We supply biobanks and hospital laboratories that freeze small liquid specimens and need each one back intact years later.
We want a sterile, single-use, self-standing vial with a screw cap for 1 mL of specimen.

1. Hold 1 mL of watery sample with room to swell 9% on freezing. Mark 0.5 to 1.0 mL in steps of 0.1, each within 0.05 mL.
2. Fit our customers' boxes when closed: round holes of 12.7 to 13.8 mm, 50 mm high inside.
3. Give a clear opening of at least 8.5 mm for pipetting, and gather the last of the sample where a tip can reach it.
4. Stand alone, empty or full, on a surface tilted by 10 degrees.
5. Open with one gloved hand while a rack keeps the vial from turning. Automatic cappers must also drive it from above. Rack and driver will be made to suit.
6. Release the cap within 3 turns, and close tight with no more than 100 N mm.
7. Hold 95 kPa of pressure difference, as air transport of specimens requires.
8. Store from room temperature down to -196 °C in nitrogen vapour, never immersed. Bear 20 minutes at 121 °C in an autoclave with the cap loose, and wiping with alcohol or dilute bleach.
9. Survive 17,530 g in a 45-degree fixed-angle rotor with a sample of 1.2 g/mL.
10. Leave a smooth outer band at least 20 mm high for a writing patch and barcode, and let users clip on a colour marker, sold separately and made to suit.
11. Volume is 5 million a year. Aim for 0.20 dollars each, before sterilising.

The designer's answer:

**What the brief asks of 2 grams of plastic**

1. **The box hole sets the width.** I allow 12.5 mm on the rigid parts for the 12.7 mm hole. Everything else, including the closure, shares that width.

2. **The loads are small, except in the centrifuge.** 95 kPa over the 11.5 mm sealing circle lifts the cap with 0.095 × 104 mm² = 10 N. In the rotor, 2.2 g of vial and 1.2 g of sample press along the axis with 0.0034 kg × 17,530 × 9.81 × cos 45° = 413 N. The foot is sized by that case.

**Getting a wide mouth and a screw cap into 12.5 mm**

3. **The thread goes inside the mouth.** A cap over the outside would spend the width on its own 0.9 mm wall, 0.55 mm of thread, 0.1 mm of clearance and a 0.75 mm neck wall. That leaves a bore of 7.9 mm, under the 8.5 mm asked. With a plug cap the rib's crest clears 9.8 mm, and the narrowest part of the barrel 9.55 mm.

4. **One coarse start, 3 mm pitch.** The plug rises about 5 mm before the thread lets go, which takes 1.7 turns. A 1.5 mm pitch on the same plug would take about twice as many and miss the limit. The lead angle is atan(3 / (π × 10.25)) = 5.3°, below the friction angle of PP on PP, so the cap stays shut.

5. **A shallow trapezoid with 15-degree flanks.** The plug is 10.7 mm across and the rib's crest 9.8 mm, so they overlap by 0.45 mm a side. About 1.5 turns engage: 1.5 × π × 10.25 × 0.45 = 22 mm². The seal's estimated 18 N and the pressure's 10 N put 1.3 MPa on it.

**Sealing on the rim**

6. **A soft band is moulded onto the cap.** A loose O-ring would be a second part to buy, place and inspect 5 million times, against the cost aim. The TPE band sits between the flat rim and the cap's rigid shoulder. It is 2.0 mm high at its crown and is squeezed by 0.4 mm, or 20%, over the last 48° of turn.

7. **The seal is tight before the cap bottoms.** When closed, the plug still has 0.44 mm, or 53° of turn, before it meets the step under the neck. The rising torque tells the user to stop. With 18 N on the seal, the torque is about 18 × (5.1 × 0.34 + 5.75 × 0.5) = 83 N mm, where 0.34 is 0.25 of thread friction plus 0.09 for the lead. Both force and friction are estimates to be tested.

8. **Pressure does not unload the seal.** The squeezed band already holds the plug up against the rib's lower flank. Pressure pushes the same way.

9. **An eight-sided stem, 9.6 mm across its flats, keys the band.** The band cannot spin on the cap when its face sticks to the rim. The plug's top forms a ledge that keeps it from being pulled off downwards.

**A well for the last drop, and feet to stand on**

10. **The bottom is a cone inside a skirt.** On a flat floor in this bore, 50 µL would lie 0.7 mm deep. In the 30-degree cone it stands about 4.7 mm deep. The skirt keeps the cone's tip 1.3 mm off the bench.

11. **The skirt's feet are 1 mm thick.** Less three notches, they offer about 20 mm², so the rotor case gives 413 / 20 = 21 MPa.

12. **Three notches lock the vial in a rack.** They are 3 mm high, narrow from 4.2 to 2.3 mm, and open downwards, so the vial lifts straight out. At 100 N mm their flanks share 100 / 5.25 = 19 N. The flanks slope at 17.6°, which without friction would lift the vial with 6 N, so the hand or driver should press down lightly.

13. **The sample has room to swell.** 1 mL stands 22.0 mm above the foot and the plug ends at 26.4 mm. Ice needs about 1.2 mm of that, and the hollow plug adds more.

**A head for fingers, driver and colour**

14. **Four arches, raised by 0.15 mm, give grip** without passing the tube's width. Inside, six round ribs form a drive socket 6.1 mm deep. Above it, a 9 mm seat with an 8.8 mm bead takes the colour marker. The marker must be open in the middle, or come out, before a driver is used.

**Materials**

15. **Medical PP for tube and cap.** Polyethylene is tougher in the cold, but most grades soften too near 121 °C. Polycarbonate is clear and tough but costs more. PP is slightly hazy, still clear enough to read a level, and TPE grades exist that fuse to it.

**Making it, 5 million a year**

- **Tube: injection moulding.** With 32 cavities, a year takes about 156,000 shots. An unscrewing core forms the neck. The bore below is never wider than the rib's 9.8 mm crest, so the core can leave. The gate is at the cone's tip, where its 0.5 mm nub stays clear of the bench. A hot tip is worth specifying, because cutting back a gate stalk would add a step to every tube.
- **Scale: six ticks moulded in.** They are 0.05 mm deep. PP shrinks about 1.5%, or 0.09 mm on the radius, so once the core is out the tube comes free of the ridges in the steel.
- **Cap: first shot of a two-shot moulding.** Four jaws form the thread and the seal's groove. Drafted cores form the socket and the hollow, leaving a 1.4 mm web between them.
- **Seal: second shot.** One piece of steel forms the whole sealing face, so no parting line crosses it.
- **Bought parts:** none in the vial. Resin, ink and bags are bought in.

**Putting it together**

1. Mould the tube and print its patch and barcode.
2. Mould the cap, then the seal over it.
3. Hold the tube by its notches and screw in the cap with a torque-limited spindle.
4. Check the height and leak-test samples.
5. Bag and sterilise. The process is still to be chosen and validated; radiation would need a PP grade stabilised for it.

**Check against the brief**

1. Volume and swelling: met, with 4.4 mm free above 1 mL. Scale: met at nominal size; 0.1 mm on the bore's diameter shifts the 1 mL mark by about 0.02 mL, of the 0.05 mL allowed.
2. Box: height met at 42.8 mm, under 50 mm. The rigid parts meet the hole at 12.5 mm. The squeezed band displaces about 7 mm³ and may swell to about 12.6 mm or slightly more, so its entry into a 12.7 mm hole is to be tested.
3. Opening: met, 9.55 mm at the narrowest above the well. Last drop: gathered on the axis; the residue is to be tested.
4. Standing: met. Empty and capped is the worst case, with the centre of mass about 24 mm up and the nearest tipping line 5.35 mm out, which gives 12.5° against the 10° asked.
5. One-handed opening and driver: provided for; to be tested with the rack and driver.
6. Turns: met, 1.7 to release and 2.7 even if turned until the plug leaves the mouth. Torque: to be tested, estimated at 80 to 85 N mm.
7. 95 kPa: to be tested.
8. Autoclave and wiping: PP and TPE suit them; to be tested. Cold: to be tested. TPE turns glassy in nitrogen vapour and PP turns brittle, so both tightness and a dropped frozen vial need trials. Tightness over years isn't shown: the band's slow loss of force and the thread's creep, both faster at room temperature than in the cold, have to be measured in ageing trials before release.
9. Centrifuge: to be tested, at 21 MPa on the feet if friction on the rotor's wall takes no share. In a swing-out rotor the limit is 10,000 g unless the cone is supported.
10. Print area: met beside the engraved ticks, 24 mm high where 20 mm is needed. Colour marker: seat provided; the fit is to be tested with the marker.
11. Cost: not costed, so the 0.20 dollars is still open; moulding, printing, assembly and packing must be priced. Two resins, the moulded-on seal, the moulded scale and the absence of bought parts serve it.

design.py (build123d, millimetres) builds the pieces and their assembly, and ends with product, the parts list, where each made piece names the folder of its shop programs. Its other words: bodies: what moves as one, the first standing still; joins: how the copies of a body hold; joints: a tree, each at 0 in the pose drawn; holds_by: the pair that keeps a setting, or hand, or load; stops: copies that meet at the end of a range; order: each copy with the way it comes from, and how far; show: about six seconds of the product at work; comes_out: pulls right out; tube: a soft hose that may be pinched shut; in_place: wound, tied or threaded where it sits; yearly: how many are made in a year; spec: the ratings, loads, sizes and flows of such a product; lead: screwed in along its way; fills: oil, gas, sand, potting or vacuum in a vessel, not drawn.

FILE: design.py
"""1 mL self-standing cryogenic vial with an internal thread and a two-shot cap."""
from math import pi, radians, tan

from build123d import *


HEIGHT = 42.8
EDGE, BLEND, LEAD_IN = 0.1, 0.3, 0.5

# Tube: z = 0 at the foot; every wall has 0.5 degrees of draft or more
TUBE_D, TUBE_H = 12.5, 34.4  # cryovial: goes into a cryovial hole of 12.7 to 13.8
BARREL_D, BARREL_Z = 12.05, 10.3  # the barrel's taper runs on through the neck to the rim
SKIRT_D, FOOT_D, SKIRT_H = 11.8, 11.5, 10
ROOF_Z = 8.9  # top of the hollow between skirt and cone
SKIRT_BORE, FOOT_BORE = 9.3, 9.5  # the feet carry the vial in a centrifuge
NOTCHES, NOTCH_AT = 3, -86
NOTCH_W, NOTCH_TOP_W, NOTCH_H, NOTCH_R = 4.2, 2.3, 3, 0.5
CONE_D, CONE_ANGLE, TIP_Z, TIP_R = 7.9, 15, 1.3, 1.9
NUB_D, NUB_H = 0.8, 0.5  # the gate
WALL = 1  # of the cone
THROAT_Z, FUNNEL_Z, BORE_LOW_Z = 9.4, 10.6, 11.4  # the funnel's two corners, and the end of its blend
BORE_D, BORE_LOW_D = 9.8, 9.55
BORE_Z, NECK_Z = 25.5, 26.5  # between these the bore opens out into the neck
BORE_SLOPE = (BORE_D - BORE_LOW_D) / 2 / (BORE_Z - BORE_LOW_Z)
MARKS_UL = range(500, 1001, 100)  # ticks stand at the true levels in a bore that the core can leave
TICK_DEPTH, TICK_R = 0.05, 0.2
TICK_END, TICK_LONG, TICK_SHORT = -73, 22, 17  # degrees round the barrel

# Thread, to no standard: a stub trapezoid 10.9 x 3, one start, right hand
THREAD_D, PLUG_D = 10.9, 10.7  # nominal and on the plug: wide enough to lie outside the barrel's bore
MOUTH_D, NECK_BORE, NECK_LOW_BORE = 11.2, 11, 10.85
PITCH, FLANK = 3, 15
RIB_D = BORE_D  # crest of the rib in the neck: no steel under it is wider, so the core unscrews freely
GROOVE_D, GROOVE_W = 9.6, 1.1  # floor of the groove in the plug
BACKLASH = 0.3
RIB_W = GROOVE_W + (RIB_D - GROOVE_D) * tan(radians(FLANK)) - BACKLASH
START_DROP, START_AT = 1.9, 180  # the thread starts so far under the rim, at this angle
RIB_TURNS, RUN_IN_R = 2.5, 4  # the rib rises along this radius and runs out into the barrel's wall
OVERRUN = 60  # degrees of groove that are left when the seal is tight

# Cap and seal: z = 0 on the tube's rim
CAP_H, PLUG_L, CAP_AT = HEIGHT - TUBE_H, 8, 56
NOSE_D, NOSE_H = 9.5, 0.4  # chamfer on the plug's end, down past the thread's root
HEAD_D, HEAD_TOP_D, HEAD_R = 12.1, 11.9, 0.5
GRIP_W, GRIP_H, GRIP_TOP_D = 4.9, 6.4, 12.2  # four raised arches
CROWN_D, CROWN_TOP_D, CROWN_H = 10.8, 10.3, 0.9
INSERT_D, INSERT_H = 9, 0.3  # seat for the rim of a colour insert
CATCH_D, CATCH_H = 8.8, 0.7  # bead that the insert snaps under, and its height over the seat's floor
SOCKET_D, SOCKET_DEPTH = 7.8, 7  # for a decapper's six-lobed driver, to no standard
LOBES, LOBE_D, LOBE_CLEAR_D = 6, 2, 6.3
WEB, HOLLOW_D, DRAFT = 1.4, 7.8, 1
SHOULDER_Z, FLOOR_Z = CAP_H - CROWN_H, CAP_H - SOCKET_DEPTH
BAND_D, BAND_LOW_D, BAND_H = 12.4, 12.3, 1.6
SEAT_AF, SEAT_SIDES = 9.6, 8  # floor of the groove that keys the seal to the cap, across its flats
SQUEEZE = 0.4  # a fifth of the seal's height, in TPE of 50 Shore A; drawn unsqueezed
BEAD_H = 0.2  # crown of the sealing face


def revolved(points, blends=None):
    """A solid of revolution through (r, z) points; blends gives the radius at a point's index."""
    with BuildPart() as solid:
        with BuildSketch(Plane.XZ) as outline:
            with BuildLine():
                Polyline(points, close=True)
            make_face()
            for index, radius in (blends or {}).items():
                fillet(outline.vertices().sort_by_distance(points[index])[0], radius)
        revolve(axis=Axis.Z)
    return solid.part


def thread(minor_d, width, top, angle, turns):
    """Half turns of a trapezoid that widens outward from minor_d, winding down from top at angle."""
    r, depth = minor_d / 2, (NECK_BORE - minor_d) / 2 + EDGE
    base = width + 2 * depth * tan(radians(FLANK))
    with BuildPart() as half_turn:
        with BuildLine():
            Helix(PITCH, PITCH / 2, r)
        with BuildSketch(Plane.XZ):
            Polygon((r, width / 2), (r, -width / 2), (r + depth, -base / 2), (r + depth, base / 2), align=None)
        sweep(is_frenet=True)
    return [Location((0, 0, top - k * PITCH / 2), angle - k * 180) * half_turn.part
            for k in range(1, round(2 * turns) + 1)]


def cone_r(z):
    """Outside radius of the cone at height z."""
    return CONE_D / 2 - (ROOF_Z - z) * tan(radians(CONE_ANGLE))


def bore_r(z):
    """Radius of the barrel's bore at height z."""
    return BORE_LOW_D / 2 + (z - BORE_LOW_Z) * BORE_SLOPE


def well():
    """The room under the barrel's bore: funnel, cone and round floor."""
    floor = TIP_Z + WALL
    return revolved([(0, floor), (cone_r(floor) - WALL, floor), (cone_r(THROAT_Z) - WALL, THROAT_Z),
                     (bore_r(FUNNEL_Z), FUNNEL_Z), (BORE_LOW_D / 2, BORE_LOW_Z), (0, BORE_LOW_Z)],
                    {1: TIP_R - WALL, 2: WALL, 3: WALL})


def bore():
    """The room over the well: barrel, neck and mouth."""
    return revolved([(0, BORE_LOW_Z), (BORE_LOW_D / 2, BORE_LOW_Z), (BORE_D / 2, BORE_Z), (NECK_LOW_BORE / 2, NECK_Z),
                     (NECK_BORE / 2, TUBE_H - LEAD_IN), (MOUTH_D / 2, TUBE_H), (0, TUBE_H)])


def level(microlitres):
    """Height at which this volume stands in the tapered bore."""
    r = BORE_LOW_D / 2
    return BORE_LOW_Z + ((r ** 3 + 3 * BORE_SLOPE * (microlitres - well().volume) / pi) ** (1 / 3) - r) / BORE_SLOPE


def head():
    """The cap above its seal, still solid: head, grips and crown."""
    with BuildPart() as solid:
        for plane in (Plane.XZ, Plane.YZ):
            with BuildSketch(plane):
                SlotOverall(2 * GRIP_H, GRIP_W, rotation=90)
            extrude(amount=TUBE_D, both=True)
        add(revolved([(0, BAND_H), (BAND_D / 2, BAND_H), (GRIP_TOP_D / 2, SHOULDER_Z), (0, SHOULDER_Z)]), mode=Mode.INTERSECT)
        add(revolved([(0, BAND_H), (HEAD_D / 2, BAND_H), (HEAD_TOP_D / 2, SHOULDER_Z), (CROWN_D / 2, SHOULDER_Z),
                      (CROWN_TOP_D / 2, CAP_H), (0, CAP_H)], {2: HEAD_R, 4: EDGE}))
    return solid.part


def seat():
    """The eight-sided stem between head and plug, round which the seal is moulded."""
    with BuildPart() as solid:
        with BuildSketch():
            RegularPolygon(SEAT_AF / 2, SEAT_SIDES, major_radius=False, rotation=180 / SEAT_SIDES)
        extrude(amount=BAND_H)
    return solid.part


def plug():
    """The plug, still solid and plain; its chamfer makes the thread start as a ramp."""
    return revolved([(0, -PLUG_L), (NOSE_D / 2, -PLUG_L), (PLUG_D / 2, NOSE_H - PLUG_L), (PLUG_D / 2, 0), (0, 0)])


def socket():
    """The room in the head: the insert's seat with its catch, over the six-lobed drive."""
    taper = (SHOULDER_Z - FLOOR_Z) * tan(radians(DRAFT))
    lobe = revolved([(0, FLOOR_Z), (LOBE_D / 2 + taper, FLOOR_Z), (LOBE_D / 2, SHOULDER_Z), (0, SHOULDER_Z)], {2: LEAD_IN})
    with BuildPart() as room:
        add(revolved([(0, FLOOR_Z), (SOCKET_D / 2 - taper, FLOOR_Z), (SOCKET_D / 2, SHOULDER_Z), (INSERT_D / 2, SHOULDER_Z),
                      (INSERT_D / 2, SHOULDER_Z + INSERT_H), (CATCH_D / 2, SHOULDER_Z + CATCH_H),
                      ((INSERT_D + EDGE) / 2, CAP_H), (0, CAP_H)], {1: BLEND, 5: EDGE}))
        with PolarLocations((LOBE_CLEAR_D + LOBE_D) / 2, LOBES):
            add(lobe, mode=Mode.SUBTRACT)
    return room.part


def hollow():
    """The room in the plug, under the web."""
    roof = FLOOR_Z - WEB
    taper = (roof + PLUG_L) * tan(radians(DRAFT))
    return revolved([(0, -PLUG_L), (HOLLOW_D / 2, -PLUG_L), (HOLLOW_D / 2 - taper, roof), (0, roof)], {2: WEB / 2})


def rib():
    """The neck's thread, with a ramp at its start; the seal draws the plug up against its lower flank."""
    first, *rest = thread(RIB_D, RIB_W, TUBE_H - START_DROP - BACKLASH / 2, START_AT, RIB_TURNS)
    with BuildPart() as run_in:
        add(first)
        with PolarLocations((NECK_BORE + EDGE) / 2 - RUN_IN_R, 1, START_AT):
            Cylinder(RUN_IN_R, 2 * TUBE_H, mode=Mode.SUBTRACT)
    return [run_in.part, *rest]


def make_tube():
    with BuildPart() as tube:
        # Skirt, barrel and neck
        add(revolved([(0, 0), (FOOT_D / 2, 0), (SKIRT_D / 2, SKIRT_H), (BARREL_D / 2, BARREL_Z),
                      (TUBE_D / 2, TUBE_H - EDGE), (TUBE_D / 2 - EDGE, TUBE_H), (0, TUBE_H)]))
        # Hollow between skirt and cone, with the nub on the tip
        add(revolved([(0, 0), (FOOT_BORE / 2, 0), (SKIRT_BORE / 2, ROOF_Z), (CONE_D / 2, ROOF_Z), (cone_r(TIP_Z), TIP_Z),
                      (NUB_D / 2, TIP_Z), (NUB_D / 2, TIP_Z - NUB_H), (0, TIP_Z - NUB_H)],
                     {2: BLEND, 3: BLEND, 4: TIP_R, 6: BLEND}), mode=Mode.SUBTRACT)
        # Well, bore and threaded neck
        add([well(), bore()], mode=Mode.SUBTRACT)
        add(rib())
        # Notches for the ribs of a locking rack
        for k in range(NOTCHES):
            with BuildSketch(Plane.YZ.rotated((0, 0, NOTCH_AT + k * 360 / NOTCHES)).offset(CONE_D / 2)) as notch:
                Polygon((-NOTCH_W / 2, 0), (NOTCH_W / 2, 0), (NOTCH_TOP_W / 2, NOTCH_H), (-NOTCH_TOP_W / 2, NOTCH_H), align=None)
                fillet(notch.vertices().group_by(Axis.Y)[-1], NOTCH_R)
            extrude(amount=(TUBE_D - CONE_D) / 2, mode=Mode.SUBTRACT)
        # Scale, 0.5 to 1 mL
        for mark in MARKS_UL:
            z, span = level(mark), TICK_SHORT if mark % 500 else TICK_LONG
            d = BARREL_D + (TUBE_D - BARREL_D) * (z - BARREL_Z) / (TUBE_H - EDGE - BARREL_Z)
            with BuildSketch(Plane.XZ.rotated((0, 0, TICK_END - span))):
                with Locations((d / 2 + TICK_R - TICK_DEPTH, z)):
                    Circle(TICK_R)
            revolve(axis=Axis.Z, revolution_arc=span, mode=Mode.SUBTRACT)
    return tube.part


def make_cap():
    with BuildPart() as cap:
        add([head(), seat(), plug()])
        add([socket(), hollow()], mode=Mode.SUBTRACT)
        # The groove runs out at the plug's end and stops under a plain collar
        top = PITCH * OVERRUN / 360 - START_DROP
        for half_turn in thread(GROOVE_D, GROOVE_W, top, START_AT + OVERRUN - CAP_AT, PLUG_L / PITCH):
            add(half_turn, mode=Mode.SUBTRACT)
    return cap.part


def make_seal():
    with BuildPart() as seal:
        # Band with a bead across its underside; the head's shoulder backs it all round
        inner, outer = (PLUG_D / 2, BEAD_H - SQUEEZE), (BAND_LOW_D / 2, BEAD_H - SQUEEZE)
        with BuildSketch(Plane.XZ):
            with BuildLine():
                Polyline(outer, (BAND_D / 2, BAND_H), (0, BAND_H), (0, 0), (PLUG_D / 2, 0), inner)
                ThreePointArc(inner, ((PLUG_D + BAND_LOW_D) / 4, -SQUEEZE), outer)
            make_face()
        revolve(axis=Axis.Z)
        add(seat(), mode=Mode.SUBTRACT)
    return seal.part


if __name__ == "__main__":
    assembly = Compound(children=[
        Location((0, 0, 0)) * make_tube(),  # Tube-1
        Location((0, 0, TUBE_H), CAP_AT) * make_cap(),  # Cap-1
        Location((0, 0, TUBE_H), CAP_AT) * make_seal(),  # Seal-1
    ])

OPEN = round(360 * (PLUG_L + EDGE) / PITCH)  # degrees until the plug is clear of the rim
TOUCH = round(360 * SQUEEZE / PITCH)  # degrees over which the bead is squeezed
CLOSING, OPENING, RUNNING = 80, 63, 2  # N mm: rated, freshly closed, and running under 1 N of push
UNSCREW = {"joint": "unscrew", "from": 0, "to": OPEN, "hold": "Tube-1", "by": [["Seal-1", "Tube-1"]], "source": "worked",
           "curve": [[0, OPENING], [TOUCH / 2, OPENING / 3], [TOUCH, RUNNING], [OPEN, 0]]}
TIGHTEN = {**UNSCREW, "from": OPEN, "to": 0, "source": "peak: maker's closing torque of 8 cN m; the rest worked",
           "curve": [[OPEN, 0], [TOUCH, RUNNING], [TOUCH / 2, CLOSING // 3], [0, CLOSING]]}
BY_HAND = {"grip": "Cap-1", "at": [HEAD_TOP_D / 2, 0, TUBE_H + CAP_H / 2]}
CARRY = {"source": "worked", "curve": [[0, 0.03], [TUBE_H, 0.03]]}
BY_DRIVER = {"grip": "Cap-1", "at": [0, 0, TUBE_H + SHOULDER_Z]}

product = {
    "name": "1 mL internal-thread cryovial",
    "yearly": 5000000,
    "pieces": {
        # Natural PP is slightly hazy, not glass-clear
        # "threads" gives the nominal size of the modelled trapezoid, which is no ISO profile
        "Tube": {"folder": "tube", "material": "PP medical", "finish": "clear",
                 "threads": [{"male": False, "d": THREAD_D, "pitch": PITCH, "from": [0, 0, TUBE_H], "to": [0, 0, NECK_Z]}]},
        "Cap": {"folder": "cap", "material": "PP medical", "finish": "#dde1e0 plastic",
                "threads": [{"male": True, "d": THREAD_D, "pitch": PITCH, "from": [0, 0, 0], "to": [0, 0, -PLUG_L]}]},
        "Seal": {"folder": "seal", "material": "TPE", "finish": "#eaede8 plastic"},
    },
    "bodies": {"tube": ["Tube-1"], "cap": ["Cap-1", "Seal-1"]},
    "joins": [["Seal-1", "Cap-1", "overmould"]],
    "joints": [{"name": "unscrew", "type": "screw", "on": "tube", "moves": "cap", "at": [0, 0, TUBE_H], "axis": [0, 0, 1],
                "pitch": PITCH, "range": [0, OPEN], "comes_out": True, "holds_by": ["Seal-1", "Tube-1"]}],
    "stops": [{"joint": "unscrew", "at": 0, "between": ["Seal-1", "Tube-1"]}],  # a rise in torque, no hard stop
    "order": [
        {"put": ["Tube-1"]},
        {"group": "closure", "steps": [{"put": ["Cap-1"]}, {"put": ["Seal-1"], "in_place": "poured"}]},
        {"put": ["@closure"], "from": [0, 0, 1], "travel": 3 * PITCH, "lead": PITCH, "at": [0, 0, TUBE_H]},
    ],
    "show": [{"move": {"unscrew": OPEN}, "seconds": 3}, {"move": {"unscrew": 0}, "seconds": 3}],
    "fills": [{"in": "Tube-1", "of": "water", "litres": 0.001}],
    "spec": {
        "size": [TUBE_D, TUBE_D, HEIGHT], "grams": 3,  # 2 empty, and 1 of sample
        "mates": [["Tube-1", "cryovial"]],
        "wetted": ["Tube-1", "Cap-1", "Seal-1"], "meets": ["water", "ethanol", "bleach", "autoclave"],
        "range_c": [-196, 121], "bar": 0.95,  # cold in nitrogen vapour, never immersed
        "rcf": 17530,  # at a fixed angle of 45 degrees; swung out, the feet bear 10,000 unless the cone is supported
        "loads": [{"in": "Tube-1", "bar": 0.95}, {"joint": "unscrew", "newton_metres": CLOSING / 1000}],
        "acts": [
            {"act": "tube from hole", "mate": "cryovial hole", **CARRY, **BY_HAND},
            {"act": "screw cap open", **UNSCREW, **BY_HAND},
            # The hand moves the pipette while the open tube is held, and meets next to no force
            {"act": "pipette through the open mouth", "mate": "tip 1000", "grip": "Tube-1", "at": [0, 0, TUBE_H], **CARRY},
            {"act": "screw cap close", **TIGHTEN, **BY_HAND},
            {"act": "lift", "grip": "Tube-1", "at": [TUBE_D / 2, 0, NECK_Z], **CARRY},
            # In a locking rack it is also twisted, up to 60 degrees, until the notches drop over the ribs
            {"act": "tube into hole", "mate": "cryovial hole", "source": "worked", **BY_HAND,
             "curve": [[0, -0.03], [TUBE_H, -0.03]]},
            {"act": "screw cap open with a capping tool", **UNSCREW, **BY_DRIVER},
            {"act": "screw cap close with a capping tool", **TIGHTEN, **BY_DRIVER},
        ],
    },
}
